**Hand-over after the visit: automatic dipping machine for water transfer printing**

The customer is a small decorating shop that prints patterns on car trim and helmets. They dip by hand, and results vary. Film is laid on warm water by hand. The machine then sprays activator over it, dips the parts at a set speed and angle, and clears the leftover film. I expect to sell about 20 a year at a middle price. Owners do their own repairs with hand tools, a drill and a welder.

- **Load:** 20 kg with jigs, often all on one side. Jig fixings spread over at least 800 x 450 mm and are quickly respaced lengthwise. Parts hang up to 250 mm down.
- **Dip:** entry at up to 30 degrees with the whole batch going under, then levelled under water. Drains at 40 degrees either way. Dips at 5 to 50 mm/s, returns at 100.
- **Film:** 1 m wide roll, sheets up to 1.2 m long. Even activator coat, sprayed at up to 300 mm/s.
- **Water:** 25 to 32 °C, and from 12 to 30 °C within 2.5 hours.
- **Room:** 2.7 x 2.2 m of floor with doors shut, 2.5 m of headroom. Dry mass at most 550 kg, for the tail lift.
- **Access:** tank edge at most 900 mm high. People lean on the front edge, so allow 1 kN.
- **Surroundings:** splashes and flammable activator mist, so no static sparks. The shop has extraction.
- **Safety:** no fence. Motion control to ISO 13851, plus emergency stops.
- **Supply:** 400 V three-phase, 14 kW. Our controls supplier's floor cabinet holds the mains switchgear, the drivers for mains-voltage motors and the 24 V and 48 V supplies, and the machine plugs into it.

We are a general machine builder: machining, sheet work, welding, sawing, coating and assembly in house, with outside suppliers for castings, forgings, mouldings, extrusions, gears and electronics.

The designer's answer:

**How far must the rack travel?**

I start from the water, because everything else hangs above it. A 1 m film needs some room at its sides, so the bath is 1,070 mm wide and 1,550 long. The water is 606 deep and stands 700 above the floor, under a rim at 800. That is 1.55 x 1.07 x 0.606 = 1.0 m³, or one tonne.

The spray guns stand up to 1,249. Parts hanging 250 must pass over them, so the holders' undersides have to rise to 1,499. Level at the bottom they should be well under water, and I choose 139 mm, which is a height of 561. The difference is 938 mm, so the lift gets a 1,000 mm stroke.

A straight ram from an overhead frame is the obvious lift. From a 1.9 m frame it would rise by its own stroke to 2.9 m, and the room has 2.5. Lifting at both ends of the tank needs two synchronised screws and two sets of guides. I choose one column in the middle of the back rim with a cantilever arm, which leaves the front open for laying film. Four posts and top rails brace the column and carry the control box.

The arm costs bending. I estimate 37 kg of rack and load at 0.67 m, and 35 kg of arm and drive at about 0.58 m: 9.81 x (37 x 0.67 + 35 x 0.58) = 440 N m. The carriage blocks sit 215 mm apart in height on two size 20 rails, so each sees 440 / 0.215 / 2 = 1,020 N. That is light for this size, as such blocks are usually rated above 10 kN. Profile feet alone are a poor place for such a moment, so two folded steel stays lead it from the uprights into the welded base.

A 20 x 5 ball screw hangs from bearings at the column's head, free to grow downward. The 1.27 N m servo gives 1.27 x 2π x 0.9 / 0.005 = 1,440 N against 72 x 9.81 = 710 N. At 100 mm/s it turns at 1,200 rpm. A ball screw runs back under load, so the motor has a spring-applied brake.

**Tilting in the water**

At the bottom the tilt axis lies in the water's surface. A gearbox on that axis would be dipped every cycle. I put it 211 mm higher and bring the motion down with two 100 mm cranks and a link. The stainless shaft runs in acetal bushes without grease, which would spoil the film.

I take 20 kg on the two carriers of one side, with the middle of the longest parts 125 mm below the carriers. The worst tilt then asks 20 x 9.81 x √(0.345² + 0.264²) = 85 N m, and I estimate 4 more for the rack itself. All on an outermost carrier, the load asks 104, or 107 with the rack. A 4.5 N m stepper may run at 3.4, and on a 60:1 worm that gives only 3.4 x 60 x 0.45 = 92 N m. I take an 8.5 N m one, which may run at 6.4, and set its driver to 3.1 of its 6 A. That holds it to 4.4 N m, or 4.4 x 60 x 0.45 = 119 N m. It is 38 mm longer, so the cage's top stands 40 higher and leaves 8 above it. At 120 N m the key in the upper crank bears 120 / 0.0125 / (3 x 30) = 107 MPa, about half the yield strength of 304, which is why the cranks are 30 thick.

Five square tubes carry the jigs. Each hangs from two clamps with star knobs, so respacing needs no tools.

**A bridge that cannot skew**

The activator guns ride on a bridge over the tank. Its rails are 1,180 apart, but the blocks on each side only 90. Pulled from one side, drag at the far leg would act on a lever 13 times the guide length, and dry polymer blocks would jam. So one gearbox under the deck drives a toothed belt on each side, through two half shafts. The back rail guides, and the front blocks float sideways by 1 mm each way.

The 0.64 N m servo on a 15:1 gearbox gives 0.64 x 15 x 0.94 / 0.0398 = 227 N for a bridge of about 10 kg. Three guns stand 330 apart, with nozzles 443 above the water. To reach the edge of a 1 m film, each fan must open to about 42 degrees.

**Holding and cleaning a tonne of water**

A stainless tank stiff enough to stand alone would need heavy plate. I use a 2 mm 304 liner inside a painted steel tube base, with rubber strips between them. An inner floor rib carries 0.385 x 1.07 x 0.606 m³ of water, 2,450 N, and sees about 60 MPa in 50 x 3 tube. Ribs stiffen the liner's walls; I estimate under 90 MPa there, to be tested at first filling.

Jets at the left sweep old film over a weir at the right. It lands on a sponge tray over a sump, and the pump returns the water. At 130 L/min the water stands about 12 mm over the 940 mm weir, whose slot is 60 high. Two 6 kW heaters lie under a guard. With some 50 litres in the sump as well, from 12 to 30 °C takes 1,055 x 4.19 x 18 / 12 = 6,600 s, or 1.84 hours before losses.

**Making twenty a year**

No piece earns a mould or die at this number. Sheet is laser-cut and folded, tubes and profiles are sawn and drilled, and the liner, arm and bridge are TIG welded. The rail beds are tapped through the deck after welding, so welding distortion does not shift the holes. Bearing blocks are milled aluminium. Motors, gearboxes, guides, pump, heaters and guns are bought, so an owner can replace them.

**Leads, assembly and service**

A cable chain on the back rim feeds the bridge, and a hanging loop feeds the arm. The bridge's polymer blocks, belts and tubes insulate it, so an earth lead runs through the chain to keep static off the guns. The tilt shaft's plastic bushes would insulate the rack, so another lead goes on from the tilt driver to the rack's crank. The rack's bars and the carriers are bare aluminium, joined by aluminium stems, as anodising and plastic would cut off each carrier. Power, signals, air and liquids enter at the back panel.

The base is welded and painted first. The liner gets its heaters, probes and traverse drive, then drops in. Bridge, column, frame, arm and rack follow, then the control box and cables, and then the panels. The arm passes under the front rail 60 mm low and is then raised to its carriage. The heater guard, film divider, filter tray and lid are laid in last. The drain valves are worked through the service door. Heaters draw out to the right with the end panel off.

**Check against the brief**

- 20 kg, one-sided: to be tested. On the two carriers of one side, the longest parts ask about 89 N m, and all on an outermost carrier about 107. The tilt motor gives 119 running. The gearbox's rating for 107 N m must be checked.
- Jig fixings: met, 920 x 510 mm. A loosened carrier must be slid by its middle; pushed at one end, its clamps wedge.
- 250 mm parts: met when level, 62 mm over the guns and 92 over the heater guard. Tilted 30 degrees with the right end down, a batch 800 long would reach 56 mm below the guard's top at full depth. The operator therefore keys in the batch's hang and its reach from the tilt axis to its right end, as loads often hang on one side. With the right end down, the controller keeps the tilt axis at least 239 + reach x sin(tilt) + (139 + hang) x cos(tilt) above the floor, which leaves 20 mm over the guard. For a centred batch 800 long, which reaches 400, that is 239 + 200 + 337 = 776 mm, 76 above its lowest place. With the left end down, the parts pass 61 mm over the guard at full depth.
- Whole batch under at 30 degrees: missed. With the left end down, the highest carrier's underside stays 110 mm above the water, so only work hanging more than 127 mm below it goes under before levelling. With the right end down, the depth limit holds a centred batch 800 long and 250 deep 76 mm higher, so that carrier stays 110 + 76 = 186 mm above the water; large batches should go in left end down. The arm cannot go deeper, as it stops 9 mm above the cable chain. A cure needs the tilt axis hung 110 mm lower from the arm, a longer lift stroke and a deeper tank, as 250 mm parts spread over 800 mm then stand 800 x 0.5 + 250 x 0.866 = 617 mm high; would the customer load only the middle three carriers, which do go under with the left end down, for 30 degrees?
- Draining at 40 degrees: met, 45 either way.
- Lift and spray speeds: met. The lift's servo turns at 60 to 600 rpm for dips and 1,200 for returns, and the bridge's at 300 / 250 x 60 x 15 = 1,080 for spraying; both are rated at 3,000.
- Film size: met, 1,000 x 1,200 mm in a bath of 1,070 x 1,550, with 1,450 of bridge travel. Even coat and clearing of the old film: to be tested.
- Water 25 to 32 °C: to be tested. Warm-up: met by calculation, with 0.66 hours for losses.
- Floor and headroom: met, about 2.43 x 1.95 m and 2.22 m high, control box included.
- Dry mass: met, estimated at 407 kg of the 550 allowed.
- Edge height: met, 800 mm, with the guide rail at 815.
- 1 kN on the front edge: met, about 41 MPa in the front beam, whose S235 steel yields at 235.
- Static: to be tested. The rack's earth lead passes the plastic bushes, and from its crank to each carrier lie eight pressed joints of bare metal. Even at 1,000 ohms each they make 8 x 1,000 = 8,000 ohms, where a million is commonly allowed for static. The resistance at each carrier is to be tested, and again every year, as bare aluminium slowly corrodes in the water. The bridge is earthed; the resistance at each gun is to be tested.
- Splashes: to be tested. Flammable mist: missed, as its explosive zone is still to be worked out. The motors and switches are not explosion-protected, so spraying relies on the shop's extraction. An airflow switch for the shop's duct must come with the machine, but isn't among its parts yet. The trigger valve's feed is to pass through it, by spare poles of a signal socket, so the guns shut when the extraction fails. Electrical parts inside the explosive zone, this switch included, must be moved or explosion-protected. The model below has nothing yet for the 30-degree dip, the zoning, the airflow switch or the protection of people at the rim; these and the tilt gearbox's rating hold up its release.
- ISO 13851 and stops: two buttons 378 mm apart must both be held, and there are two emergency stops. The circuit is to be tested. The belts run uncovered along the rims, so this control matters. Someone else at the rim could still be caught, so their protection is missed. Hoods close the pulleys, but the bridge's clamps leave no room for a cover along the belts, so pressure-sensitive edges on both ends of each bridge foot must stop the drive. Their shape round rail and belt, their relay and leads, and the bridge's stopping distance from 300 mm/s have to be worked out. The arm could also crush a hand against the cable chain on the back rim, and the sinking rack's star knobs could shear one against the ledges inside the bath's front and back walls, which they pass by 13 mm. Guards or sensing devices are needed at these places too, and the arm's must be designed around its 9 mm gap.
- 400 V, 14 kW: met, and the floor cabinet's leads plug in at the back panel. Heaters and pump draw about 13 kW. That leaves 1 kW for the lift at 0.4, the tilt at 0.3 and the controls at 0.1; the bridge is parked while the lift goes down.
- Middle price: not costed.

design.py (build123d, millimetres) builds the pieces and their assembly, and ends with product, the parts list, where each made piece names the folder of its shop programs. Its other words: bodies: what moves as one, the first standing still; joins: how the copies of a body hold; joints: a tree, each at 0 in the pose drawn; stops: copies that meet at the end of a range; loops: pins that close a linkage; couples: gears, screws, belts and cables; cables: drawn only; order: each copy with the way it comes from, and how far; show: about six seconds of the product at work; carries: the load of its use; yearly: how many are made in a year; spec: the ratings, loads, sizes and flows of such a product; drives: what moves each axis; tools: tool points with their payload. Part 1 of 5:

FILE: design.py
"""Automatic dipping machine for water transfer printing: heated tank, spray bridge, lift and tilting rack."""
from functools import cache
from math import cos, hypot, pi, radians, sin, tan

from build123d import *


SIDES = (-1, 1)
CORNERS = [(a, b) for a in SIDES for b in SIDES]
X, Y, Z = Vector(1, 0, 0), Vector(0, 1, 0), Vector(0, 0, 1)
CUT = Mode.SUBTRACT
PITCH = {3: 0.5, 4: 0.7, 5: 0.8, 6: 1, 8: 1.25, 10: 1.5, 12: 1.75, 20: 2.5}
CLEAR = {3: 3.4, 4: 4.5, 5: 5.5, 6: 6.6, 8: 9, 10: 11}
G_QUARTER, G_HALF, G_TAP, G_ONE, G_HEATER = (13.16, 1.337), (20.96, 1.814), (26.44, 1.814), (33.25, 2.309), (47.8, 2.309)  # ISO 228 pipe threads: diameter, pitch
KEYS = {20: (6, 6, 6.5, 12.8), 25: (8, 7, 8.5, 15.8), 30: (8, 7, 11, 18.3)}  # DIN 6885, by shaft: width, height, and seat and keyway from the axis

# Tank casing
LENGTH, WIDTH, RIM, SKIRT = 2000, 1400, 800, 40
PANEL_T, PANEL_RETURN, SEAM, PANEL_HOLE = 1.2, 110, 1.5, 6.5
LINER_T = 2
FRAME_TOP = RIM - LINER_T
PANEL_H, PANEL_Z = FRAME_TOP - SKIRT, (FRAME_TOP + SKIRT) / 2
HINGE_X, HINGE_Y, HINGE_Z = LENGTH / 2 + 8, -40, (190, 565)
HINGE_HOLE_Y, HINGE_HOLE_Z = 17, 12
DOOR_W, DOOR_H, DOOR_D, DOOR_Z = 498, 620, 15, 405
DOOR_Y = HINGE_Y - 2 - DOOR_W / 2
HANDLE_Y, HANDLE_Z, HANDLE_PITCH = -500, 392, 120
CATCH_Y, CATCH_PITCH, JAMB_T, JAMB_D = -567, 30, 2, 25
CONDUIT_Y, CONDUIT_Z, CONDUIT_RISE, CONDUIT_D, GLAND_HOLE = -405, 475, 40, 34, 40.5
# The leads from the floor cabinet plug in high on the back panel; air and liquids come in lower and to the side
INLET_X, INLET_Z, INLET_PITCH, EARTH_Z = 560, 380, 100, 460
# Each M23 insert is set to a coding of its own, so that a lead mates only with its socket
MOTOR_SOCKETS, SIGNAL_SOCKETS = ([(320 + 60 * k, z) for k in range(count)] for count, z in ((3, INLET_Z), (4, EARTH_Z)))
COUPLING_X, COUPLING_Z, REGULATOR_Z, REGULATOR_NECK = (760, 830), 180, 320, 30  # air and activator
REGULATOR_PORTS = [((0, b * 22, -21), Y * -b) for b in SIDES]  # their push-in fittings are not drawn
FILL_VALVE_X, FILL_VALVE_PITCH = 905, 44

# Welded base
TUBE, LIGHT_TUBE = (50, 3, 6), (50, 2, 4)  # size, wall, corner radius; the thick wall is for what carries the water
RIVET_NUT_D, RIVET_NUT_L, SLEEVE_D, SLEEVE_WALL, SLEEVE_HOLE = 7, 11, 16, 2.5, 16.2
FRAME_X, FRAME_Y = LENGTH / 2 - PANEL_T - 25, WIDTH / 2 - PANEL_T - 25
SILL_Z, TOP_Z = SKIRT + 25, FRAME_TOP - 25
RIB_X = [-845 + 385 * k for k in range(5)]
FOOT_X, MID_FOOT_Y = 870, 400
PANEL_SCREW_X, END_SCREW_Y, RETURN_SCREW_Z = (-330, 330), (-565, 0, 565), (-280, 280)
VENT, DECK_BOLT_HOLE, DECK_RISER_HOLE = 4, 15, 28  # the deck's holes allow for 2 mm of scatter in the welded base

# Liner and water circuit
BATH_X0, BATH_X1, BATH_Y, OPENING_X = -860, 690, 535, 655
STRIP_T = 2
WALL_RIB_X, WALL_RIB_L, END_RIB_Z = (-345, 175), 698, 330  # the ribs keep the full bath's walls under 90 MPa
FLOOR_Z = SKIRT + 50 + STRIP_T
SUMP_X0, SUMP_X1, SUMP_Z = BATH_X1 + LINER_T, 940, 378
WATER_Z, WEIR_W, WEIR_H = 700, 940, 60
HATCH_X, HATCH_W, HATCH_L, LID_T, LID_HANDLE_Y = 814, 242, 980, 1.5, 360
TRAY_X, TRAY_W, TRAY_L, TRAY_Z, TRAY_H, TRAY_GRIP_H = 806, 224, HATCH_L - 6, 600, 55, 150
RAMP_W, RAMP_H, RAMP_T, RAMP_Y = 20, 36, 4, 400  # ramps lead the tray under the weir's lip
LEDGE_Z, LEDGE_W, DIVIDER_X, DIVIDER_SHOE = 738, 16, -780, (250, 15, 3)  # long shoes and a middle handle keep the divider square between the walls
SPRAY_X, SPRAY_Y, SPRAY_Z, SPRAY_DROP, SPRAY_R, PIPE_D = -835, -610, 725, 125, 60, 25
JET_Y, JET_D, JET_DIP = [-455 + 70 * k for k in range(14)], 5, 15
HEATER_AT, BATH_PROBE_AT, BATH_LEVEL_AT, BATH_DRAIN_AT = [(170, 190), (380, 190)], (480, 280), (80, 300), (-490, 120)  # y, z
SUMP_PROBE_AT, SUMP_LEVEL_AT, FILL_AT, SUMP_DRAIN_AT, SUCTION_AT = (870, 120), (870, 220), (860, 320), (908, -490), (840, -430)  # x, y
LEVEL_REACH = 80  # the sump's low-level switch stays wet while the running pump heaps water up behind the weir
OVERFILL_X, OVERFILL_Z = -210, 768
FILL_X, FILL_Z, FILL_LEVEL = 630, 770, 566  # fresh water falls into the bath through an air gap, until it stands at this level in the sump
OVERFLOW_X, OVERFLOW_Y, OVERFLOW_Z, OVERFLOW_D, OVERFLOW_OUT, OVERFLOW_DROP = 895, -510, 680, 32, 112, 585  # it passes 20 L/min at 40 of head
OVERFLOW_R = 2 * OVERFLOW_D
SOCKET_L, VORTEX_H, DRAIN_X, DRAIN_Z = 22, 30, 870, 25  # the drain hoses and the overflow end over a floor gully
GUARD_X, GUARD_Y, GUARD_L, GUARD_W, GUARD_H = OPENING_X - 305, (HEATER_AT[0][0] + HEATER_AT[1][0]) / 2, 600, 320, 125
CLEAT_W, CLEAT_T, CLEAT_H, CLEAT_PLAY = 30, 3, 25, 1.5
PUMP_X, PUMP_Y, PUMP_PLATE_Z, PUMP_AXIS, PUMP_PAD_T = SUCTION_AT[0], -120, 74, 90, 5
PUMP_HOLES, PUMP_OUTLET = [(a * 72, b * 50) for a, b in CORNERS], (-50, -130)
BAY_X, PUMP_PLATE_T = (RIB_X[-1] + FRAME_X) / 2, 6
JUNCTION_X, JUNCTION_Y, JUNCTION_PITCH, JUNCTION_H = 880, 250, 280, 75  # the heaters draw out over it
SIGNAL_X, SIGNAL_Y, SIGNAL_W, SIGNAL_PITCH, SIGNAL_H = 845, 480, 90, 170, 60  # the 24 V and 48 V leads have a box of their own
HOSE_D, HOSE_R, ELBOW_R, OUTLET_H, ELBOW_RISE, ELBOW_L = 33, 150, 55, 112, 44, 75  # plain hose bends at 150; tighter turns are elbows

# Top frame: size, slot, lip, chamber half width, web offset, core half width, bore, corner void, skin
PROFILE_60 = (60, 10, 4, 10.5, 3, 8, 8.5, 15, 2.2)
PROFILE_45 = (45, 10, 4, 10.5, 3, 8, 8.5, 8, 2)
PROFILE_30 = (30, 8, 2.2, 8.2, 2, 6, 6.8, 3.4, 1.7)
HEIGHT, PLATE_T, END_THREAD = 1920, 10, 25
POST_X, POST_Y, POST_Z = LENGTH / 2 - 30, WIDTH / 2 - 30, RIM + PLATE_T
FOOT_BOLT = 53
POST_BOLTS = [(a * (POST_X - FOOT_BOLT), b * FRAME_Y) for a, b in CORNERS] + [(a * FRAME_X, b * (POST_Y - FOOT_BOLT)) for a, b in CORNERS]
BRACKET_HOLE, BRACKET_T, GUSSET_H, GUSSET_SOLE = 25, 6, 56, 5
RISER_X = 230

# Lift column
UPRIGHT_X, COLUMN_TOP, COLUMN_BOLT_X = 110, 2215, 167
COLUMN_W, COLUMN_FACE, COLUMN_BACK = 2 * UPRIGHT_X + 60, POST_Y - 30, POST_Y + 30
LIFT_DOWN, LIFT_UP, LEAD = 710, 290, 5
STAY_T, STAY_DEPTH, STAY_Z, STAY_L, STAY_BOLT_Z, STAY_NUT_Z = 5, 40, 520, 560, (545, 700), (850, 1055)
GUIDE_20 = (20, 17.5, 44, 77.5, 30, 32, 36, 5, 9)  # rail width and height, block width, length, height, hole pitches, thread, screw seat
GUIDE_15 = (15, 15, 34, 61, 28, 26, 26, 4, 9.7)
RAIL_PITCH = 120  # every second hole of the rails is used and drawn
LIFT_RAIL_L, LIFT_RAIL_Z = 1360, 1525
LIFT_RAIL_HOLES = [RAIL_PITCH * (k - 5.5) for k in range(12)]
SUPPORT_W, SUPPORT_H, HEAD_Z, SEAT_D, JOURNAL = 156, 32, 1950, 32, 15  # seats for 6002 and 7002 bearings
LOWER_SEAT, UPPER_SEAT, LOWER_FLOAT = 12, 18, 2  # the screw hangs from the upper bearings and is free to grow downward
FLINGER_D, FLINGER_HUB, FLINGER_H, WEEP_D = 38, 3.5, 6, 5  # a disc roofs the lower bearing, and its seat drains to the back
FLINGER_NECK, FLINGER_BORE = 20, JOURNAL + 0.1
BUFFER_X, BUFFER_L, SUPPORT_SCREW_X, HEAD_SCREW_X = 55, 30, 30, (-62, -40, 40, 62)
LANTERN_Z, LANTERN_H, SERVO_HOLE = HEAD_Z + SUPPORT_H, 63, 24.75  # servo flange 60, pilot 50, bolt circle 70
HEAD_PLATE_Z, HEAD_PLATE_T, HEAD_NUT_Z, HEAD_CABLE = HEAD_Z - 20, 6, (HEAD_Z, COLUMN_TOP - 30), (0, HEAD_Z + 155)
TIE_Z, TIE_W, TIE_GAP = 1865, 30, 4  # washers stand the tie off, so that the nut bracket passes it
LOWER_BORE, UPPER_BORE = [(SEAT_D, LOWER_SEAT + LOWER_FLOAT), (28, SUPPORT_H)], [(SEAT_D, UPPER_SEAT), (28, SUPPORT_H)]
LANTERN_BORE, NUT_BORE = [(50, 4), (40, LANTERN_H - 5), (28, LANTERN_H)], [(36, 40)]
LIFT_SENSOR_Z = (873, 1800, 1917)  # limit, home, limit; the nut bracket trips each limit between the stroke's end and the buffer
HEAD_EARTH, ARM_CABLE_D, CLIP_EYE, CLIP_Z, CLIP_X = (60, HEAD_Z + 65), 16, (17, 0, 9.5), (1180, 1620), 298

# Carriage and arm
BLOCK_Z, YOKE_Z, NUT_Z = 1600, 1815, 1605
CARRIAGE_Z, CARRIAGE_H = 1577, 110  # the plate ends 12 above the deck at the bottom of the stroke
CARRIAGE_Y = COLUMN_FACE - GUIDE_20[4]
NUT_SCREW_X, ROOT_SCREW_X, ROOT_T = (-55, -25, 25, 55), (-80, -40, 40, 80), 6
BALL_NUT_HOLES = [(a * 16.6, b * 16.6) for a, b in CORNERS]  # DIN 69051 flange, bolt circle 47
ARM_TUBE = (30, 2, 4)
ARM_X, ARM_Z, ROOT_Y, TIP_Y = 120, 1570, CARRIAGE_Y - PLATE_T - ROOT_T, -166
SLOPE, TIP_TOP, STRUT_Y = 13.5, 1650, 450
NOSE_Y, NOSE_Z, NOSE_SCREW_Z = TIP_Y - 30, 1586, (1575, 1630)
CAGE_X, CAGE_Y, CAGE_TOP, CAGE_BASE_Z, CAGE_BASE = 175, 150, 1905, 1460, 450
BEAM_L, BEAM_MITRE, BEAM_SLEEVE = 410, 45, 14  # the hanger beams' ends are cut back underneath, clear of a tilted carrier at any setting

# Tilt
TILT, TILT_Z, CRANK, CRANK_Y, CRANK_T = 45, 1410, 100, -100, 30
CRANK_W, CRANK_HUB, CRANK_KEY_L = 50, 28, 36  # at the peak of 120 N m the keyways bear 110 MPa and the tilt shaft 85
GEAR_X, GEAR_Y, GEAR_DECK_Z, GEAR_H, WORM_X, WORM_RATIO = -20, -150, 1561, 60, -50, 60
GEAR_Z = GEAR_DECK_Z + GEAR_H
GEAR_HOLES = [(x, b * 32) for x in (-50, 30) for b in SIDES]
STEPPER_HOLE, WORM_FLANGE = 34.8, 80  # NEMA 34: flange 86, pilot 73, shaft 14
LINK = hypot(GEAR_X, GEAR_Z - TILT_Z)
DRIVER_X, DRIVER_Z, DRIVER_PITCH = 92, 1762, 96
# The cam covers the limit switch within 46 degrees of level; one edge passes the home switch at level, which so tells the side
CAM_ANGLE, CAM_R, CAM_T, SWITCH_R, SWITCH_GAP, SWITCH_L, SWITCH_POST_Y, SWITCH_POST_T = TILT + 1, 110, 3, 100, 2, 45, -116, 5
TILT_SWITCH_AT = [(SWITCH_R * cos(radians(a)), SWITCH_R * sin(radians(a))) for a in (0, CAM_ANGLE)]
SHAFT, WORM_SHAFT, TILT_SHAFT = 20, 25, 30
HANGER_BOLT_X, PIVOT_Y, PIVOT_T, PIVOT_TOP, PIVOT_SCREW_X = 28, 238, 12, 33, 70
BUSH_SEAT, BUSH_D, BUSH_BORE, BUSH_FLANGE, BUSH_LIP = 36, 36.08, 30.2, 44, 2.8
TILT_SEATS = [(-PIVOT_Y - 9, 28), (-CRANK_Y - CRANK_T / 2, CRANK_KEY_L), (PIVOT_Y + 9, 28)]

# Rack
CROSS_Y, CROSS_Z = PIVOT_Y + PIVOT_T + 15, 1395
RACK_L, RACK_X, RACK_Y, RACK_Z = 1130, 500, 460, CROSS_Z - 30
CARRIER_PITCH, CARRIER_L, CLAMP_W, CLAMP_T, CLAMP_DROP = 230, 1000, 44, 4, 29
CARRIER_X = [CARRIER_PITCH * k for k in range(-2, 3)]
PAD_T = CLAMP_DROP - CLAMP_T - 15  # the pad bears under the clamp bar, so that a carrier cannot swing about its bolts
STEM_Y, STEM_D, STEM_L, CARRIER_TUBE = 436, 20, 45, (20, 2, 3)
JIG_Y, JIG_D, JIG_L, JIG_THREAD = 255, 18, 40, 16
CARRIER_Z = RACK_Z - CLAMP_DROP - STEM_L - 10

# Spray bridge and its drive
BRIDGE_X, TRAVEL, TRACK_Y, TRACK_X, TRACK_L = -780, 1450, 590, -55, 1650
TRACK_HOLES = [RAIL_PITCH * (k - 6.5) for k in range(14)]
TRUCK_X, SHOE_T, SHOE_Z = 45, 6, RIM + GUIDE_15[4]
SHOE_SLOT, BLOCK_FLOAT = 2, 1  # the back rail guides; slots take up the welded bridge's span, and the front blocks float sideways
LEG_Y, LEG_H, LEG_FOOT, LEG_HEAD = 616, 340, 168, 124
TRUSS_W, TRUSS_H, TRUSS_LIP, TRUSS_Z, BAY = 110, 150, 30, 1171, 390
GUN_Y, GUN_PITCH, VALVE_Y = (-330, 0, 330), 44, 520
SADDLE_W, SADDLE_T, SADDLE_DROP, SADDLE_PITCH, BAND_MIDDLE, BAND_HOLE = 120, 2, 42, 96, 22, 16
GUN_Z = TRUSS_Z + SADDLE_T
BELT_Y, BELT_W, BELT_T, PULLEY_D, PULLEY_TEETH = 623.5, 25, 2, 78.4, 50  # HTD 5M
DRIVE_X, IDLER_X, PILLOW_Y, PILLOW_H, PILLOW_PITCH, BELT_RATIO = -895, 830, 560, 30.2, 52, 15  # UCPA204 pillow blocks
DRIVE_Z, INNER_KEY_Y = FRAME_TOP - PILLOW_H, 15.5
DRIVE_SEATS = [(a * (BELT_Y - INNER_KEY_Y) / 2, 20) for a in SIDES]
IDLER_Y, IDLER_SCREW_X, BELT_SCREW_X, BELT_SCREW_Y, REDUCER_HOLE = 595.5, 28, 18, 628, 20
HOOD_W, HOOD_H, BELT_SLOT, DAM, DAM_H = 38, 13, 68, 5, 3  # hood and dam are welded tight round each belt slot, the dam clear of the belt's teeth
BELT_SLOTS = [(x, b * BELT_Y, a) for x, a in ((DRIVE_X - 4, -1), (IDLER_X, 1)) for b in SIDES]
TRACK_SENSOR_X, TRACK_SENSOR_Y = (BRIDGE_X, BRIDGE_X + TRAVEL + 17), -561  # the flag trips the far switch between the travel's end and the rail stop
CHAIN_Y, CHAIN_W, CHAIN_X0, CHAIN_X1, CHAIN_R, CHAIN_LINK, DUCT_L = 551, 25, 0, 810, 150, 45, 125
CHAIN_TROUGH_X, CHAIN_TROUGH_H = -760, 12  # the trough keeps the chain off the bath and 4.5 from the bridge's shoe
CHAIN_SCREW_X = (CHAIN_TROUGH_X + 15, CHAIN_X0 + 35, CHAIN_X1 - 10)
CHAIN_END_X, CHAIN_END_H, CHAIN_END_PITCH = BRIDGE_X + 95, 42, 20
BRIDGE_STUD_X, DECK_STUD_X = BRIDGE_X + 35, CHAIN_X1 + DUCT_L + 40  # the ends of the bridge's earth lead
BOND_Y, BOND_DUCT_Y, BOND_DROP = CHAIN_Y + 6, CHAIN_Y + 10, 8  # this lead lies low in the chain and passes behind the duct's grommet

# Control box, all at 24 V; its own frame has x across the door, y from the door to the back, and the origin in the middle of the back
BOX_W, BOX_H, BOX_D, BOX_DOOR_D, BOX_ANGLE, BOX_Z = 400, 500, 220, 22, 35, 1285
BOX_BODY_D = BOX_D - BOX_DOOR_D - 2
STRAP_Y, STRAP_T, STRAP_W, STRAP_Z, STRAP_PITCH, BOX_OFFSET, BOX_BOLT_X = -712, 6, 80, 205, 44, 320, (-160, 40)
BOX_HINGE_X, BOX_HINGE_Y, BOX_HINGE_Z = BOX_W / 2 + 5.5, -BOX_BODY_D - 1, (-170, 170)
BOX_GLAND_AT, LOCK_X, CONTROL_HOLE = (120, -120), -165, 22.5  # IEC 60947-5-1 holes
GREEN_AT = [(10, 165), (140, 165), (-55, 100), (10, 100), (10, 0), (10, -85), (10, -190), (75, -190), (140, -190)]
TWO_HAND_AT = [GREEN_AT[0], GREEN_AT[-1]]  # ISO 13851: more than 260 apart
SELECTOR_AT = [(-55, 28), (-55, -18), (75, 0), (75, -85)]
MUSHROOM_AT, RED_AT, WHITE_AT = [(-55, 165), (-55, -140)], [(140, 0)], [(140, 100)]
CONTROLS_AT = GREEN_AT + RED_AT + WHITE_AT + MUSHROOM_AT + SELECTOR_AT
FASCIA_X, FASCIA_W, FASCIA_H, FASCIA_T = 22, 300, 440, 1
FASCIA_Y = -BOX_D - FASCIA_T
MOUNT_T, MOUNT_EARTH = 5, (80, -200)
MOUNT_Y = -PANEL_T - 6.8 - MOUNT_T
DIN_L, DIN_Z = 340, (140, -130)  # EN 60715 rails 35 x 7.5
DIN_HOLES = [(a * (DIN_L / 2 - 8), z) for z in DIN_Z for a in SIDES]
BREAKER_X, PLC_X, SAFETY_X, TWO_HAND_X, STRIP_X, EARTH_BLOCK_X = -145, -50, 65, 105, -35, 115
BOARD_W, BOARD_H, BOARD_T, BOARD_AT = 140, 90, 1.6, (-50, 0)
BOARD_HOLES = [(x, b * 40.5) for x in (-65, 0, 65) for b in SIDES]
CHANNEL_X, OUTPUT_Y, INPUT_Y = [20 * k for k in range(-2, 3)], 30, -26


def chord_z(y):
    """Height of the upper chord's centre line."""
    return YOKE_Z - (ROOT_Y - y) * tan(radians(SLOPE))


CHORD_L = (ROOT_Y - TIP_Y) / cos(radians(SLOPE))
STRUT_L = chord_z(STRUT_Y) - 15 / cos(radians(SLOPE)) - ARM_Z - 15


# Features that several pieces share

def outline(points, plane=Plane.XY):
    """A closed sketch through points (x, y) or (x, y, corner radius)."""
    with BuildSketch(plane) as sketch:
        with BuildLine():
            Polyline(*[p[:2] for p in points], close=True)
        make_face()
        for x, y, radius in [p for p in points if len(p) == 3]:
            fillet(sketch.vertices().sort_by_distance((x, y, 0))[0], radius)
    return sketch.sketch


def pierce(d, points):
    """Round holes in the open sketch."""
    with Locations(*points):
        Circle(d / 2, mode=CUT)


def window(w, h, radius, points):
    """Openings with round corners in the open sketch."""
    with Locations(*points):
        RectangleRounded(w, h, radius, mode=CUT)


def block(x0, x1, y0, y1, z0, z1, mode=Mode.ADD):
    with Locations(((x0 + x1) / 2, (y0 + y1) / 2, (z0 + z1) / 2)):
        Box(abs(x1 - x0), abs(y1 - y0), abs(z1 - z0), mode=mode)


def bosses(d, points, way, length, mode=Mode.ADD):
    with Locations(*[Plane(p, z_dir=way) for p in points]):
        Cylinder(d / 2, length, align=(Align.CENTER, Align.CENTER, Align.MIN), mode=mode)


def barrel(d, z0, z1, mode=Mode.ADD):
    bosses(d, [(0, 0, z0)], Z, z1 - z0, mode)


def hexagon(across, z0, z1, mode=Mode.ADD):
    with BuildSketch(Plane.XY.offset(z0)) as sketch:
        RegularPolygon(across / 2, 6, major_radius=False)
    extrude(sketch.sketch, z1 - z0, mode=mode)


def drilled(d, points, way, depth):
    bosses(d, points, way, depth, CUT)


def tapped(d, points, way, depth):
    """Blind threads, with the tap drill three pitches deeper."""
    drilled(d, points, way, depth)
    drilled(round(d - PITCH[d], 1), points, way, depth + 3 * PITCH[d])


def countersunk(d, points, way, depth):
    """Holes for ISO 10642 screws."""
    drilled(CLEAR[d], points, way, depth)
    with Locations(*[Plane(p, z_dir=way) for p in points]):
        Cone(1.12 * d, d / 2, 0.62 * d, align=(Align.CENTER, Align.CENTER, Align.MIN), mode=CUT)


def turned(points):
    """A body of revolution about z through (radius, z)."""
    revolve(outline(points, Plane.XZ), Axis.Z)


def flange(start, end, height, t):
    """Folds up the edge start-end of a sheet that lies on z = 0, to the left of that edge; the inside radius is t."""
    start, along = Vector(*start), Vector(*end) - Vector(*start)
    with BuildSketch(Plane(start, x_dir=along.cross(Z), z_dir=-along)) as sketch:
        with BuildLine():
            CenterArc((0, 2 * t), 2 * t, 270, 90)
            Polyline((2 * t, 2 * t), (2 * t, height), (t, height), (t, 2 * t))
            CenterArc((0, 2 * t), t, 270, 90)
            Line((0, t), (0, 0))
        make_face()
    extrude(sketch.sketch, along.length, dir=along.normalized())


def pan_walls(w, h, depth, t):
    """Four flanges round a sheet, w x h outside."""
    x, y = w / 2 - 2 * t, h / 2 - 2 * t
    corners = [(-x, -y), (x, -y), (x, y), (-x, y)]
    for start, end in zip(corners, corners[1:] + corners[:1]):
        flange(start, end, depth, t)


def channel(width, left, right, t, plane):
    """Section of a sheet folded to a U, outside sizes."""
    w = width / 2
    return outline([(-w, left), (-w, 0, 2 * t), (w, 0, 2 * t), (w, right), (w - t, right), (w - t, t, t), (t - w, t, t), (t - w, left)], plane)


def angle(first, second, t, plane):
    """Section of a sheet folded to an L with its heel at the origin, outside sizes; a negative first leg points the other way."""
    inside = t if first > 0 else -t
    return outline([(first, 0), (0, 0, 2 * t), (0, second), (inside, second), (inside, t, t), (first, t)], plane)


def tube_section(size, wall, radius):
    with BuildSketch(Plane.YZ) as sketch:
        RectangleRounded(size, size, radius)
        RectangleRounded(size - 2 * wall, size - 2 * wall, radius - wall, mode=CUT)
    return sketch.sketch


def slot_section(size, slot, lip, chamber, web, core, bore, void, skin):
    """Aluminium profile with a T-slot in each face."""
    face = size / 2
    half = [(core - web, core), (chamber, chamber + web), (chamber, face - lip), (slot / 2, face - lip), (slot / 2, face + 1)]
    with BuildSketch(Plane.YZ) as sketch:
        RectangleRounded(size, size, skin)
        Circle(bore / 2, mode=CUT)
        with PolarLocations(0, 4):
            Polygon(*half, *[(-x, y) for x, y in half[::-1]], align=None, mode=CUT)
        window(void, void, 1, [(a * (face - skin - void / 2), b * (face - skin - void / 2)) for a, b in CORNERS])
    return sketch.sketch


def din_section():
    half = [(13.5, 0), (13.5, 6.5), (17.5, 6.5), (17.5, 7.5), (12.5, 7.5), (12.5, 1)]
    return outline(half + [(-y, z) for y, z in half[::-1]], Plane.YZ)


def keyed_bore(d, z0, z1):
    """Bore for a shaft, with its keyway toward +y."""
    width, _, _, keyway = KEYS[d]
    barrel(d, z0, z1, CUT)
    block(-width / 2, width / 2, 0, keyway, z0, z1, CUT)


def square_key(d, z0, z1):
    """A key with square ends in the +y side of a shaft along z."""
    width, height, seat, _ = KEYS[d]
    block(-width / 2, width / 2, seat, seat + height, z0, z1)


def round_keys(d, seats, mode=Mode.ADD):
    """Keys with round ends, or their seats (middle, length), in the +y side of a shaft along z."""
    width, height, seat, _ = KEYS[d]
    with BuildSketch(Plane((0, seat, 0), x_dir=Z, z_dir=Y)) as sketch:
        for middle, length in seats:
            with Locations((middle, 0)):
                SlotOverall(length, width)
    extrude(sketch.sketch, height, mode=mode)


def pulley_teeth():
    with BuildSketch() as sketch:
        with PolarLocations(PULLEY_D / 2 - 0.6, PULLEY_TEETH):
            Circle(1.6)
    extrude(sketch.sketch, BELT_W / 2 + 0.5, both=True, mode=CUT)


def shaft_blank(d, half):
    turned([(0, -half), (d / 2 - 1, -half), (d / 2, 1 - half), (d / 2, half - 1), (d / 2 - 1, half), (0, half)])


def stepped_bore(top, steps):
    """A bore about z from the top face down through (diameter, depth) steps, with a lead-in."""
    points, z = [(0, top), (steps[0][0] / 2 + 0.5, top)], top - 0.5
    for d, depth in steps:
        points += [(d / 2, z), (d / 2, top - depth)]
        z = top - depth
    revolve(outline(points + [(0, z)], Plane.XZ), Axis.Z, mode=CUT)


# Base

def make_corner_leg():
    with BuildPart() as piece:
        extrude(tube_section(*LIGHT_TUBE), PANEL_H / 2, both=True)
        drilled(RIVET_NUT_D, [(x, 0, 25) for x in RETURN_SCREW_Z], -Z, 4)
    return piece.part


def make_sill():
    with BuildPart() as piece:
        extrude(tube_section(*TUBE), FRAME_X - 25, both=True)
        drilled(22, [(a * FOOT_X, 0, -25) for a in SIDES], Z, 4)
        drilled(RIVET_NUT_D, [(x, -25, 0) for x in PANEL_SCREW_X], Y, 4)
    return piece.part


def make_front_beam():
    with BuildPart() as piece:
        extrude(tube_section(*LIGHT_TUBE), FRAME_X - 25, both=True)
        drilled(SLEEVE_HOLE, [(a * (POST_X - FOOT_BOLT), 0, 25) for a in SIDES], -Z, 50)
        drilled(RIVET_NUT_D, [(x, -25, 0) for x in PANEL_SCREW_X], Y, 4)
    return piece.part


def make_back_beam():
    with BuildPart() as piece:
        extrude(tube_section(*LIGHT_TUBE), FRAME_X - 25, both=True)
        drilled(SLEEVE_HOLE, [(a * x, 0, 25) for a in SIDES for x in (POST_X - FOOT_BOLT, COLUMN_BOLT_X)], -Z, 50)
        drilled(25, [(RISER_X + a * 20, 0, 25) for a in SIDES], -Z, 50)
        drilled(RIVET_NUT_D, [(x, 25, 0) for x in PANEL_SCREW_X], -Y, 4)
    return piece.part


def make_end_sill():
    with BuildPart() as piece:
        extrude(tube_section(*LIGHT_TUBE), FRAME_Y - 25, both=True)
        drilled(RIVET_NUT_D, [(x, -25, 0) for x in END_SCREW_Y], Y, 4)
    return piece.part


def make_end_beam():
    with BuildPart() as piece:
        extrude(tube_section(*LIGHT_TUBE), FRAME_Y - 25, both=True)
        drilled(SLEEVE_HOLE, [(a * (POST_Y - FOOT_BOLT), 0, 25) for a in SIDES], -Z, 50)
        drilled(RIVET_NUT_D, [(x, -25, 0) for x in END_SCREW_Y], Y, 4)
    return piece.part


def make_floor_rib():
    with BuildPart() as piece:
        extrude(tube_section(*TUBE), FRAME_Y - 25, both=True)
        drilled(22, [(a * MID_FOOT_Y, 0, -25) for a in SIDES], Z, 4)
    return piece.part


def make_stile():
    with BuildPart() as piece:
        extrude(tube_section(*LIGHT_TUBE), PANEL_H / 2 - 50, both=True)
        drilled(VENT, [(0, 0, 25)], -Z, 4)
    return piece.part


def make_back_stile():
    with BuildPart() as piece:
        add(make_stile())
        drilled(SLEEVE_HOLE, [(z - PANEL_Z, -25, 0) for z in STAY_BOLT_Z], Y, 50)
    return piece.part


def make_crush_sleeve():
    with BuildPart() as piece:
        with BuildSketch(Plane.YZ):
            Circle(SLEEVE_D / 2)
            Circle(SLEEVE_D / 2 - SLEEVE_WALL, mode=CUT)
        extrude(amount=25, both=True)
    return piece.part


def make_pump_plate():
    with BuildPart() as piece:
        with BuildSketch():
            with Locations((0, 165)):
                Rectangle(FRAME_X - RIB_X[-1] - 50, 730)
            pierce(6, [(PUMP_X - BAY_X + x, PUMP_Y + y) for x, y in PUMP_HOLES])
            pierce(5, [(JUNCTION_X - BAY_X, JUNCTION_Y + b * JUNCTION_PITCH / 2) for b in SIDES])
            pierce(5, [(SIGNAL_X - BAY_X + a * SIGNAL_PITCH / 2, SIGNAL_Y) for a in SIDES])
        extrude(amount=-PUMP_PLATE_T)
    return piece.part


def make_pump_pad():
    with BuildPart() as piece:
        with BuildSketch():
            RectangleRounded(170, 130, 5)
            pierce(CLEAR[6], PUMP_HOLES)
        extrude(amount=PUMP_PAD_T)
    return piece.part


def make_isolating_strip():
    with BuildPart() as piece:
        with BuildSketch():
            Rectangle(18, 2 * BATH_Y - 20)
        extrude(amount=STRIP_T)
    return piece.part


# Casing

def long_panel(side):
    """A long side, folded round one corner only, so that it goes on whatever length the welded base has."""
    heel = side * LENGTH / 2
    extrude(angle(-side * LENGTH, PANEL_RETURN, PANEL_T, Plane((heel, 0, 0))), PANEL_H / 2, both=True)
    drilled(PANEL_HOLE, [(x, 0, z - PANEL_Z) for x in PANEL_SCREW_X for z in (SILL_Z, TOP_Z)], Y, PANEL_T)
    drilled(PANEL_HOLE, [(heel, WIDTH / 2 - FRAME_Y, z) for z in RETURN_SCREW_Z], X * -side, PANEL_T)


def make_front_panel():
    with BuildPart() as piece:
        long_panel(1)
    return piece.part


def make_back_panel():
    with BuildPart() as piece:
        long_panel(-1)
        for d, holes in ((CLEAR[6], [(INLET_X, EARTH_Z)]), (50, [(INLET_X, INLET_Z)]), (CLEAR[5], [(INLET_X + a * INLET_PITCH / 2, INLET_Z) for a in SIDES]),
                         (CONTROL_HOLE, MOTOR_SOCKETS + SIGNAL_SOCKETS + [(x, COUPLING_Z) for x in COUPLING_X]),
                         (REGULATOR_NECK + 0.5, [(x, REGULATOR_Z) for x in COUPLING_X]),
                         (27, [(FILL_VALVE_X, COUPLING_Z)]), (CLEAR[5], [(FILL_VALVE_X, COUPLING_Z + b * FILL_VALVE_PITCH / 2) for b in SIDES])):
            drilled(d, [(-x, 0, z - PANEL_Z) for x, z in holes], Y, PANEL_T)
        block(-COLUMN_W / 2 - SEAM, COLUMN_W / 2 + SEAM, 0, PANEL_T, STAY_Z - SEAM - PANEL_Z, PANEL_H / 2, CUT)  # it comes off over the stays
    return piece.part


def make_left_panel():
    with BuildPart() as piece:
        with BuildSketch():
            Rectangle(WIDTH - 2 * (PANEL_T + SEAM), PANEL_H)
            pierce(PANEL_HOLE, [(y, z - PANEL_Z) for y in END_SCREW_Y for z in (SILL_Z, TOP_Z)])
            pierce(PANEL_HOLE, [(b * FRAME_Y, z) for b in SIDES for z in RETURN_SCREW_Z])
        extrude(amount=-PANEL_T)
    return piece.part


def make_right_panel():
    with BuildPart() as piece:
        with BuildSketch():
            Rectangle(WIDTH - 2 * (PANEL_RETURN + SEAM), PANEL_H)
            pierce(PANEL_HOLE, [(y, z - PANEL_Z) for y in END_SCREW_Y for z in (SILL_Z, TOP_Z)])
            window(DOOR_W + 10, DOOR_H + 4, 1, [(DOOR_Y - 3, DOOR_Z - PANEL_Z)])
            pierce(CLEAR[5], [(HINGE_Y + HINGE_HOLE_Y, z + b * HINGE_HOLE_Z - PANEL_Z) for z in HINGE_Z for b in SIDES])
            pierce(CLEAR[5], [(CATCH_Y, HANDLE_Z + b * CATCH_PITCH / 2 - PANEL_Z) for b in SIDES])
        extrude(amount=-PANEL_T)
    return piece.part


def make_door_jamb():
    with BuildPart() as piece:
        extrude(angle(2 * HINGE_HOLE_Y, JAMB_D, JAMB_T, Plane.YZ.shift_origin((0, -HINGE_HOLE_Y, 0))), PANEL_H / 2 - 53, both=True)
        heights = [z + b * HINGE_HOLE_Z for z in HINGE_Z for b in SIDES] + [HANDLE_Z + b * CATCH_PITCH / 2 for b in SIDES]
        drilled(CLEAR[5], [(z - PANEL_Z, 0, 0) for z in heights], Z, JAMB_T)  # one pattern serves the hinge side and the catch side
    return piece.part


def make_service_door():
    with BuildPart() as piece:
        with BuildSketch():
            Rectangle(DOOR_W - 4 * PANEL_T, DOOR_H - 4 * PANEL_T)
            pierce(CLEAR[5], [(DOOR_Y - HINGE_Y + HINGE_HOLE_Y, z + b * HINGE_HOLE_Z - DOOR_Z) for z in HINGE_Z for b in SIDES])
            pierce(CLEAR[6], [(DOOR_Y - HANDLE_Y, HANDLE_Z + b * HANDLE_PITCH / 2 - DOOR_Z) for b in SIDES])
            pierce(GLAND_HOLE, [(DOOR_Y - CONDUIT_Y, CONDUIT_Z - DOOR_Z)])
        extrude(amount=PANEL_T)
        pan_walls(DOOR_W, DOOR_H, DOOR_D, PANEL_T)
    return piece.part


def make_strike_plate():
    with BuildPart() as piece:
        extrude(angle(28, 12, JAMB_T, Plane.YZ), 25, both=True)
    return piece.part


# Liner

def make_bath_trough():
    with BuildPart() as piece:
        extrude(channel(2 * (BATH_Y + LINER_T), FRAME_TOP - FLOOR_Z, FRAME_TOP - FLOOR_Z, LINER_T, Plane.YZ), BATH_X1 - BATH_X0, dir=X)
        drilled(PIPE_D + 0.2, [(SPRAY_X - BATH_X0, -BATH_Y, SPRAY_Z - FLOOR_Z)], -Y, LINER_T)
        drilled(21.5, [(x - BATH_X0, BATH_Y, z - FLOOR_Z) for x, z in ((OVERFILL_X, OVERFILL_Z), (FILL_X, FILL_Z))], Y, LINER_T)
    return piece.part


def make_bath_end():
    with BuildPart() as piece:
        w, h = BATH_Y + LINER_T, FRAME_TOP - FLOOR_Z
        extrude(outline([(-w, 0, 2 * LINER_T), (w, 0, 2 * LINER_T), (w, h), (-w, h)]), LINER_T, dir=Z)
    return piece.part


def make_weir():
    with BuildPart() as piece:
        w, h = BATH_Y + LINER_T, FRAME_TOP - FLOOR_Z
        with BuildSketch():
            add(outline([(-w, 0, 2 * LINER_T), (w, 0, 2 * LINER_T), (w, h), (-w, h)]))
            window(WEIR_W, WEIR_H, 10, [(0, WATER_Z + WEIR_H / 2 - FLOOR_Z)])
            for d, ports in ((48.5, HEATER_AT), (21.5, [BATH_PROBE_AT, BATH_LEVEL_AT]), (34, [BATH_DRAIN_AT])):
                pierce(d, [(y, z - FLOOR_Z) for y, z in ports])
        extrude(amount=LINER_T, dir=Z)
    return piece.part


def make_sump_trough():
    with BuildPart() as piece:
        extrude(channel(2 * (BATH_Y + LINER_T), FRAME_TOP - SUMP_Z, FRAME_TOP - SUMP_Z, LINER_T, Plane.YZ), SUMP_X1 - SUMP_X0, dir=X)
        for d, ports in ((21.5, [SUMP_PROBE_AT, SUMP_LEVEL_AT, FILL_AT]), (34, [SUMP_DRAIN_AT]), (PIPE_D - 4, [SUCTION_AT])):
            drilled(d, [(x - SUMP_X0, y, 0) for x, y in ports], Z, LINER_T)
        drilled(OVERFLOW_D + 0.2, [(OVERFLOW_X - SUMP_X0, -BATH_Y, OVERFLOW_Z - SUMP_Z)], -Y, LINER_T)
    return piece.part


def make_sump_end():
    with BuildPart() as piece:
        w, h = BATH_Y + LINER_T, FRAME_TOP - SUMP_Z
        extrude(outline([(-w, 0, 2 * LINER_T), (w, 0, 2 * LINER_T), (w, h), (-w, h)]), LINER_T, dir=Z)
    return piece.part


def make_deck():
    with BuildPart() as piece:
        with BuildSketch():
            RectangleRounded(LENGTH, WIDTH, 2 * PANEL_T)
            window(OPENING_X - BATH_X0, 2 * BATH_Y, 5, [((OPENING_X + BATH_X0) / 2, 0)])
            window(HATCH_W, HATCH_L, 1, [(HATCH_X, 0)])
            window(BELT_SLOT, BELT_W + 8, 2, [(x, y) for x, y, _ in BELT_SLOTS])
            pierce(DECK_BOLT_HOLE, POST_BOLTS + [(a * COLUMN_BOLT_X, FRAME_Y) for a in SIDES])
            pierce(CLEAR[10], [(DRIVE_X + a * PILLOW_PITCH / 2, b * PILLOW_Y) for a, b in CORNERS])
            pierce(8, [(TRACK_X + x, b * TRACK_Y) for x in TRACK_HOLES for b in SIDES])  # the rail beds are tapped in line through these after welding
            pierce(CLEAR[5], [(DRIVE_X + a * REDUCER_HOLE, b * REDUCER_HOLE) for a, b in CORNERS])
            pierce(CLEAR[5], [(x, TRACK_SENSOR_Y) for x in TRACK_SENSOR_X] + [(x, CHAIN_Y) for x in CHAIN_SCREW_X])
            pierce(10, [(x + 45, TRACK_SENSOR_Y) for x in TRACK_SENSOR_X])
            pierce(DECK_RISER_HOLE, [(RISER_X + a * 20, FRAME_Y) for a in SIDES])
            pierce(20, [(CHAIN_X1 + DUCT_L / 2, CHAIN_Y)])
            with Locations(*[(IDLER_X + a * IDLER_SCREW_X, b * IDLER_Y) for a, b in CORNERS]):
                SlotOverall(14, CLEAR[6], mode=CUT)  # the idlers slide to tension the belts
        extrude(amount=-LINER_T)
    return piece.part


def make_rail_bed():
    with BuildPart() as piece:
        Box(TRACK_L, 20, 6)
        drilled(4, [(x, 0, 3) for x in TRACK_HOLES], -Z, 6)
    return piece.part


def make_divider_ledge():
    with BuildPart() as piece:
        Box(1460, LEDGE_W, 6)
    return piece.part


def make_tray_ledge():
    with BuildPart() as piece:
        Box(1030, 30, 4)
    return piece.part


def make_tray_ramp():
    with BuildPart() as piece:
        extrude(outline([(0, 0), (RAMP_W, 0), (RAMP_W, 6), (2, RAMP_H), (0, RAMP_H)]), RAMP_T / 2, both=True)
    return piece.part


def make_guard_cleat():
    with BuildPart() as piece:
        extrude(outline([(0, 0), (CLEAT_W, 0), (CLEAT_W, CLEAT_T), (CLEAT_T, CLEAT_T), (CLEAT_T, CLEAT_W), (0, CLEAT_W)]), CLEAT_H, dir=Z)
    return piece.part


def make_weir_lip():
    with BuildPart() as piece:
        Box(WEIR_W + 10, 12, 6)
    return piece.part


def make_wall_rib():
    with BuildPart() as piece:
        extrude(tube_section(*ARM_TUBE), WALL_RIB_L / 2, both=True)
    return piece.part


def make_end_rib():
    with BuildPart() as piece:
        extrude(tube_section(*ARM_TUBE), BATH_Y + LINER_T, both=True)
    return piece.part


def make_vortex_cover():
    with BuildPart() as piece:
        extrude(channel(100, VORTEX_H, VORTEX_H, LINER_T, Plane.YZ), 40, both=True)
    return piece.part


def make_pulley_hood():
    with BuildPart() as piece:
        mouth, x, y = -BELT_SLOT / 2 - DAM, BELT_SLOT / 2 + 3 - 2 * PANEL_T, HOOD_W / 2 - 2 * PANEL_T
        corners = [(mouth, -y), (x, -y), (x, y), (mouth, y)]
        extrude(outline(corners), PANEL_T, dir=Z)
        for first, second in zip(corners, corners[1:]):
            flange(first, second, HOOD_H, PANEL_T)
    return piece.part


def make_slot_dam():
    with BuildPart() as piece:
        Box(HOOD_W - 3, DAM, DAM_H)
    return piece.part


def make_chain_trough():
    with BuildPart() as piece:
        extrude(channel(CHAIN_W + 2 + 2 * PANEL_T, CHAIN_TROUGH_H, CHAIN_TROUGH_H, PANEL_T, Plane.YZ), CHAIN_X1 - CHAIN_TROUGH_X - 2, dir=X)
        drilled(CLEAR[5], [(x - CHAIN_TROUGH_X, 0, 0) for x in CHAIN_SCREW_X], Z, PANEL_T)
    return piece.part


def make_hose_duct():
    with BuildPart() as piece:
        extrude(tube_section(*ARM_TUBE), DUCT_L / 2, both=True)
        drilled(20, [(0, 0, -15)], Z, 3)
    return piece.part


def make_spray_bar():
    with BuildPart() as piece:
        with BuildLine() as path:
            FilletPolyline((0, 0, -SPRAY_DROP), (0, 0, 0), (0, BATH_Y - SPRAY_Y, 0), radius=SPRAY_R)
        with BuildSketch(Plane.XY.offset(-SPRAY_DROP)):
            Circle(PIPE_D / 2)
            Circle(PIPE_D / 2 - 2, mode=CUT)
        sweep(path=path.line)
        drilled(JET_D, [(0, y - SPRAY_Y, 0) for y in JET_Y], X.rotate(Axis.Y, JET_DIP), PIPE_D)
    return piece.part


def make_suction_stub():
    with BuildPart() as piece:
        with BuildSketch(Plane.YZ):
            Circle(PIPE_D / 2)
            Circle(PIPE_D / 2 - 2, mode=CUT)
        extrude(amount=50)
    return piece.part


def make_overflow_pipe():
    with BuildPart() as piece:
        with BuildLine() as path:
            FilletPolyline((0, 0, 0), (0, -OVERFLOW_OUT, 0), (0, -OVERFLOW_OUT, -OVERFLOW_DROP), radius=OVERFLOW_R)
        with BuildSketch(Plane.XZ):
            Circle(OVERFLOW_D / 2)
            Circle(OVERFLOW_D / 2 - 2, mode=CUT)
        sweep(path=path.line)
    return piece.part


def make_filter_tray():
    with BuildPart() as piece:
        x, y = TRAY_W / 2 - 2 * PANEL_T, TRAY_L / 2 - 2 * PANEL_T
        with BuildSketch():
            Rectangle(2 * x, 2 * y)
            with GridLocations(105, 60, 2, 15):
                SlotOverall(85, 16, mode=CUT)
        extrude(amount=PANEL_T)
        for a in SIDES:
            flange((a * x, -a * y), (a * x, a * y), TRAY_H, PANEL_T)
            flange((a * x, a * y), (-a * x, a * y), TRAY_GRIP_H, PANEL_T)
        with BuildSketch(Plane.XZ):
            with Locations((0, TRAY_GRIP_H - 35)):
                SlotOverall(110, 32)  # a hand hole in each end
        extrude(amount=TRAY_L / 2, both=True, mode=CUT)
    return piece.part


def make_filter_sponge():
    with BuildPart() as piece:
        with BuildSketch():
            Rectangle(TRAY_W - 6, HATCH_L - 12)
        extrude(amount=20)
    return piece.part


def make_sump_lid():
    with BuildPart() as piece:
        with BuildSketch():
            RectangleRounded(HATCH_W + 24, HATCH_L + 24, 8)
            pierce(CLEAR[6], [(a * HANDLE_PITCH / 2, b * LID_HANDLE_Y) for a, b in CORNERS])
        extrude(amount=LID_T)
    return piece.part


def make_lid_cleat():
    with BuildPart() as piece:
        Box(HATCH_W - 4, 12, 4)
    return piece.part


def make_heater_guard():
    with BuildPart() as piece:
        extrude(channel(GUARD_W, GUARD_H, GUARD_H, PANEL_T, Plane.YZ), GUARD_L / 2, both=True)
        with BuildSketch():
            with GridLocations(45, 145, 12, 2):
                SlotOverall(125, 25, rotation=90)
        extrude(amount=PANEL_T, mode=CUT)
    return piece.part


def make_film_divider():
    with BuildPart() as piece:
        with BuildSketch():
            Rectangle(50, 2 * BATH_Y - 10)
            pierce(CLEAR[6], [(0, b * HANDLE_PITCH / 2) for b in SIDES])
        extrude(amount=PANEL_T)
        end = BATH_Y - LEDGE_W - 4
        flange((25, -end), (25, end), 70, PANEL_T)
        flange((-25, end), (-25, -end), 15, PANEL_T)
    return piece.part


def make_divider_shoe():
    with BuildPart() as piece:
        Box(*DIVIDER_SHOE)
    return piece.part


# Top frame and column

def make_post():
    with BuildPart() as piece:
        half = (HEIGHT - POST_Z) / 2
        extrude(slot_section(*PROFILE_60), half, both=True)
        drilled(10, [(-half, 0, 0)], X, END_THREAD)
    return piece.part


def make_post_foot():
    with BuildPart() as piece:
        with BuildSketch():
            add(outline([(-30, -30, 3), (70, -30, 3), (70, 24, 3), (36, 24, 5), (24, 36, 5), (24, 70, 3), (-30, 70, 3)]))
            pierce(CLEAR[10], [(FOOT_BOLT, POST_Y - FRAME_Y), (POST_X - FRAME_X, FOOT_BOLT)])
        extrude(amount=PLATE_T, dir=Z)
        countersunk(10, [(0, 0, 0)], Z, PLATE_T)
    return piece.part


def make_front_rail():
    with BuildPart() as piece:
        extrude(slot_section(*PROFILE_45), POST_X - 30, both=True)
    return piece.part


def make_end_rail():
    with BuildPart() as piece:
        extrude(slot_section(*PROFILE_45), POST_Y - 30, both=True)
    return piece.part


def make_back_rail():
    with BuildPart() as piece:
        extrude(slot_section(*PROFILE_45), (POST_X - UPRIGHT_X) / 2 - 30, both=True)
    return piece.part


def make_upright():
    with BuildPart() as piece:
        half = (COLUMN_TOP - POST_Z) / 2
        extrude(slot_section(*PROFILE_60), half, both=True)
        for a in SIDES:
            drilled(10, [(a * half, 0, 0)], X * -a, END_THREAD)
    return piece.part


def make_column_foot():
    with BuildPart() as piece:
        with BuildSketch():
            RectangleRounded(2 * COLUMN_BOLT_X + 40, 60, 3)
            pierce(CLEAR[10], [(a * COLUMN_BOLT_X, FRAME_Y - POST_Y) for a in SIDES])
            pierce(6, [(a * SUPPORT_SCREW_X, 0) for a in SIDES])
        extrude(amount=PLATE_T)
        countersunk(10, [(a * UPRIGHT_X, 0, 0) for a in SIDES], Z, PLATE_T)
    return piece.part


def make_column_stay():
    with BuildPart() as piece:
        extrude(channel(60, STAY_DEPTH, STAY_DEPTH, STAY_T, Plane.YZ), STAY_L, dir=X)
        drilled(CLEAR[10], [(z - STAY_Z, 0, 0) for z in STAY_BOLT_Z], Z, STAY_T)
        drilled(CLEAR[8], [(z - STAY_Z, 0, 0) for z in STAY_NUT_Z], Z, STAY_T)
    return piece.part


def make_stay_shim():
    with BuildPart() as piece:
        with BuildSketch():
            Rectangle(COLUMN_W, FRAME_TOP - STAY_Z, align=(Align.CENTER, Align.MIN))
            pierce(CLEAR[10], [(a * UPRIGHT_X, z - STAY_Z) for a in SIDES for z in STAY_BOLT_Z])
        extrude(amount=-PANEL_T)
    return piece.part


def make_nut_strip():
    with BuildPart() as piece:
        Box(LIFT_RAIL_L, 20, 6)
        drilled(5, [(x, 0, 3) for x in LIFT_RAIL_HOLES], -Z, 6)
    return piece.part


def make_lower_support():
    with BuildPart() as piece:
        block(-SUPPORT_W / 2, SUPPORT_W / 2, -30, 30, 0, SUPPORT_H)
        stepped_bore(SUPPORT_H, LOWER_BORE)
        drilled(CLEAR[6], [(a * SUPPORT_SCREW_X, 0, SUPPORT_H) for a in SIDES], -Z, SUPPORT_H)
        tapped(6, [(a * BUFFER_X, 0, SUPPORT_H) for a in SIDES], -Z, 14)
        drilled(WEEP_D, [(0, 30, WEEP_D / 2 + 1.5)], -Y, 20)
    return piece.part


def make_flinger():
    with BuildPart() as piece:
        turned([(0, 0), (FLINGER_NECK / 2, 0), (FLINGER_NECK / 2, FLINGER_HUB), (FLINGER_D / 2, FLINGER_HUB), (FLINGER_D / 2, FLINGER_H), (0, FLINGER_H)])
        barrel(FLINGER_BORE, 0, FLINGER_H, CUT)
    return piece.part


def make_upper_support():
    with BuildPart() as piece:
        block(-SUPPORT_W / 2, SUPPORT_W / 2, -30, 30, 0, SUPPORT_H)
        stepped_bore(SUPPORT_H, UPPER_BORE)
        tapped(5, [(a * SERVO_HOLE, b * SERVO_HOLE, SUPPORT_H) for a, b in CORNERS], -Z, 12)
        tapped(6, [(a * BUFFER_X, 0, 0) for a in SIDES], Z, 14)
        tapped(8, [(x, 30, SUPPORT_H / 2) for x in HEAD_SCREW_X], -Y, 17)
    return piece.part


def make_motor_lantern():
    with BuildPart() as piece:
        block(-30, 30, -30, 30, 0, LANTERN_H)
        stepped_bore(LANTERN_H, LANTERN_BORE)
        drilled(CLEAR[5], [(a * SERVO_HOLE, b * SERVO_HOLE, LANTERN_H) for a, b in CORNERS], -Z, LANTERN_H)
        drilled(12, [(0, -30, z) for z in (20, 45)], Y, 15)  # reach the coupling's clamp screws
    return piece.part

def make_head_plate():
    with BuildPart() as piece:
        with BuildSketch():
            RectangleRounded(COLUMN_W, COLUMN_TOP - HEAD_PLATE_Z, 3, align=(Align.CENTER, Align.MIN))
            pierce(CLEAR[8], [(a * UPRIGHT_X, z - HEAD_PLATE_Z) for a in SIDES for z in HEAD_NUT_Z])
            pierce(CLEAR[8], [(x, HEAD_Z + SUPPORT_H / 2 - HEAD_PLATE_Z) for x in HEAD_SCREW_X])
            window(30, 70, 10, [(HEAD_CABLE[0], HEAD_CABLE[1] - HEAD_PLATE_Z)])
            pierce(5, [(HEAD_EARTH[0], HEAD_EARTH[1] - HEAD_PLATE_Z)])
        extrude(amount=-HEAD_PLATE_T)
    return piece.part


def make_column_tie():
    with BuildPart() as piece:
        Box(COLUMN_W, TIE_W, HEAD_PLATE_T)
        drilled(CLEAR[8], [(a * UPRIGHT_X, 0, HEAD_PLATE_T / 2) for a in SIDES], -Z, HEAD_PLATE_T)
    return piece.part


def make_head_cover():
    with BuildPart() as piece:
        with BuildSketch():
            with Locations((0, -HEAD_PLATE_T / 2)):
                Rectangle(COLUMN_W, 60 + HEAD_PLATE_T)
            pierce(CLEAR[10], [(a * UPRIGHT_X, 0) for a in SIDES])
            with GridLocations(16, 1, 7, 1):
                SlotOverall(40, 6, rotation=90, mode=CUT)  # the motor's warm air leaves here
        extrude(amount=2)
        flange((SUPPORT_W / 2, 30), (-SUPPORT_W / 2, 30), COLUMN_TOP - LANTERN_Z, 2)
    return piece.part


# Carriage and arm

def make_carriage_plate():
    with BuildPart() as piece:
        with BuildSketch():
            with Locations((0, CARRIAGE_Z - BLOCK_Z)):
                RectangleRounded(COLUMN_W, CARRIAGE_H, 8)
            pierce(6, [(x, ARM_Z - BLOCK_Z) for x in ROOT_SCREW_X])
        extrude(amount=PLATE_T)
        countersunk(5, [(s * UPRIGHT_X + a * GUIDE_20[5] / 2, b * GUIDE_20[6] / 2, PLATE_T) for s in SIDES for a, b in CORNERS], -Z, PLATE_T)
        countersunk(6, [(x, NUT_Z - BLOCK_Z, PLATE_T) for x in NUT_SCREW_X], -Z, PLATE_T)
    return piece.part


def make_carriage_yoke():
    with BuildPart() as piece:
        with BuildSketch():
            RectangleRounded(COLUMN_W, 70, 8)
            pierce(6, [(x, 0) for x in ROOT_SCREW_X])
        extrude(amount=PLATE_T)
        countersunk(5, [(s * UPRIGHT_X + a * GUIDE_20[5] / 2, b * GUIDE_20[6] / 2, PLATE_T) for s in SIDES for a, b in CORNERS], -Z, PLATE_T)
    return piece.part


def make_nut_bracket():
    with BuildPart() as piece:
        block(-70, 70, CARRIAGE_Y - POST_Y, 30, 0, 40)
        stepped_bore(40, NUT_BORE)
        tapped(6, [(x, y, 40) for x, y in BALL_NUT_HOLES], -Z, 14)
        tapped(6, [(x, CARRIAGE_Y - POST_Y, 20) for x in NUT_SCREW_X], Y, 14)
    return piece.part
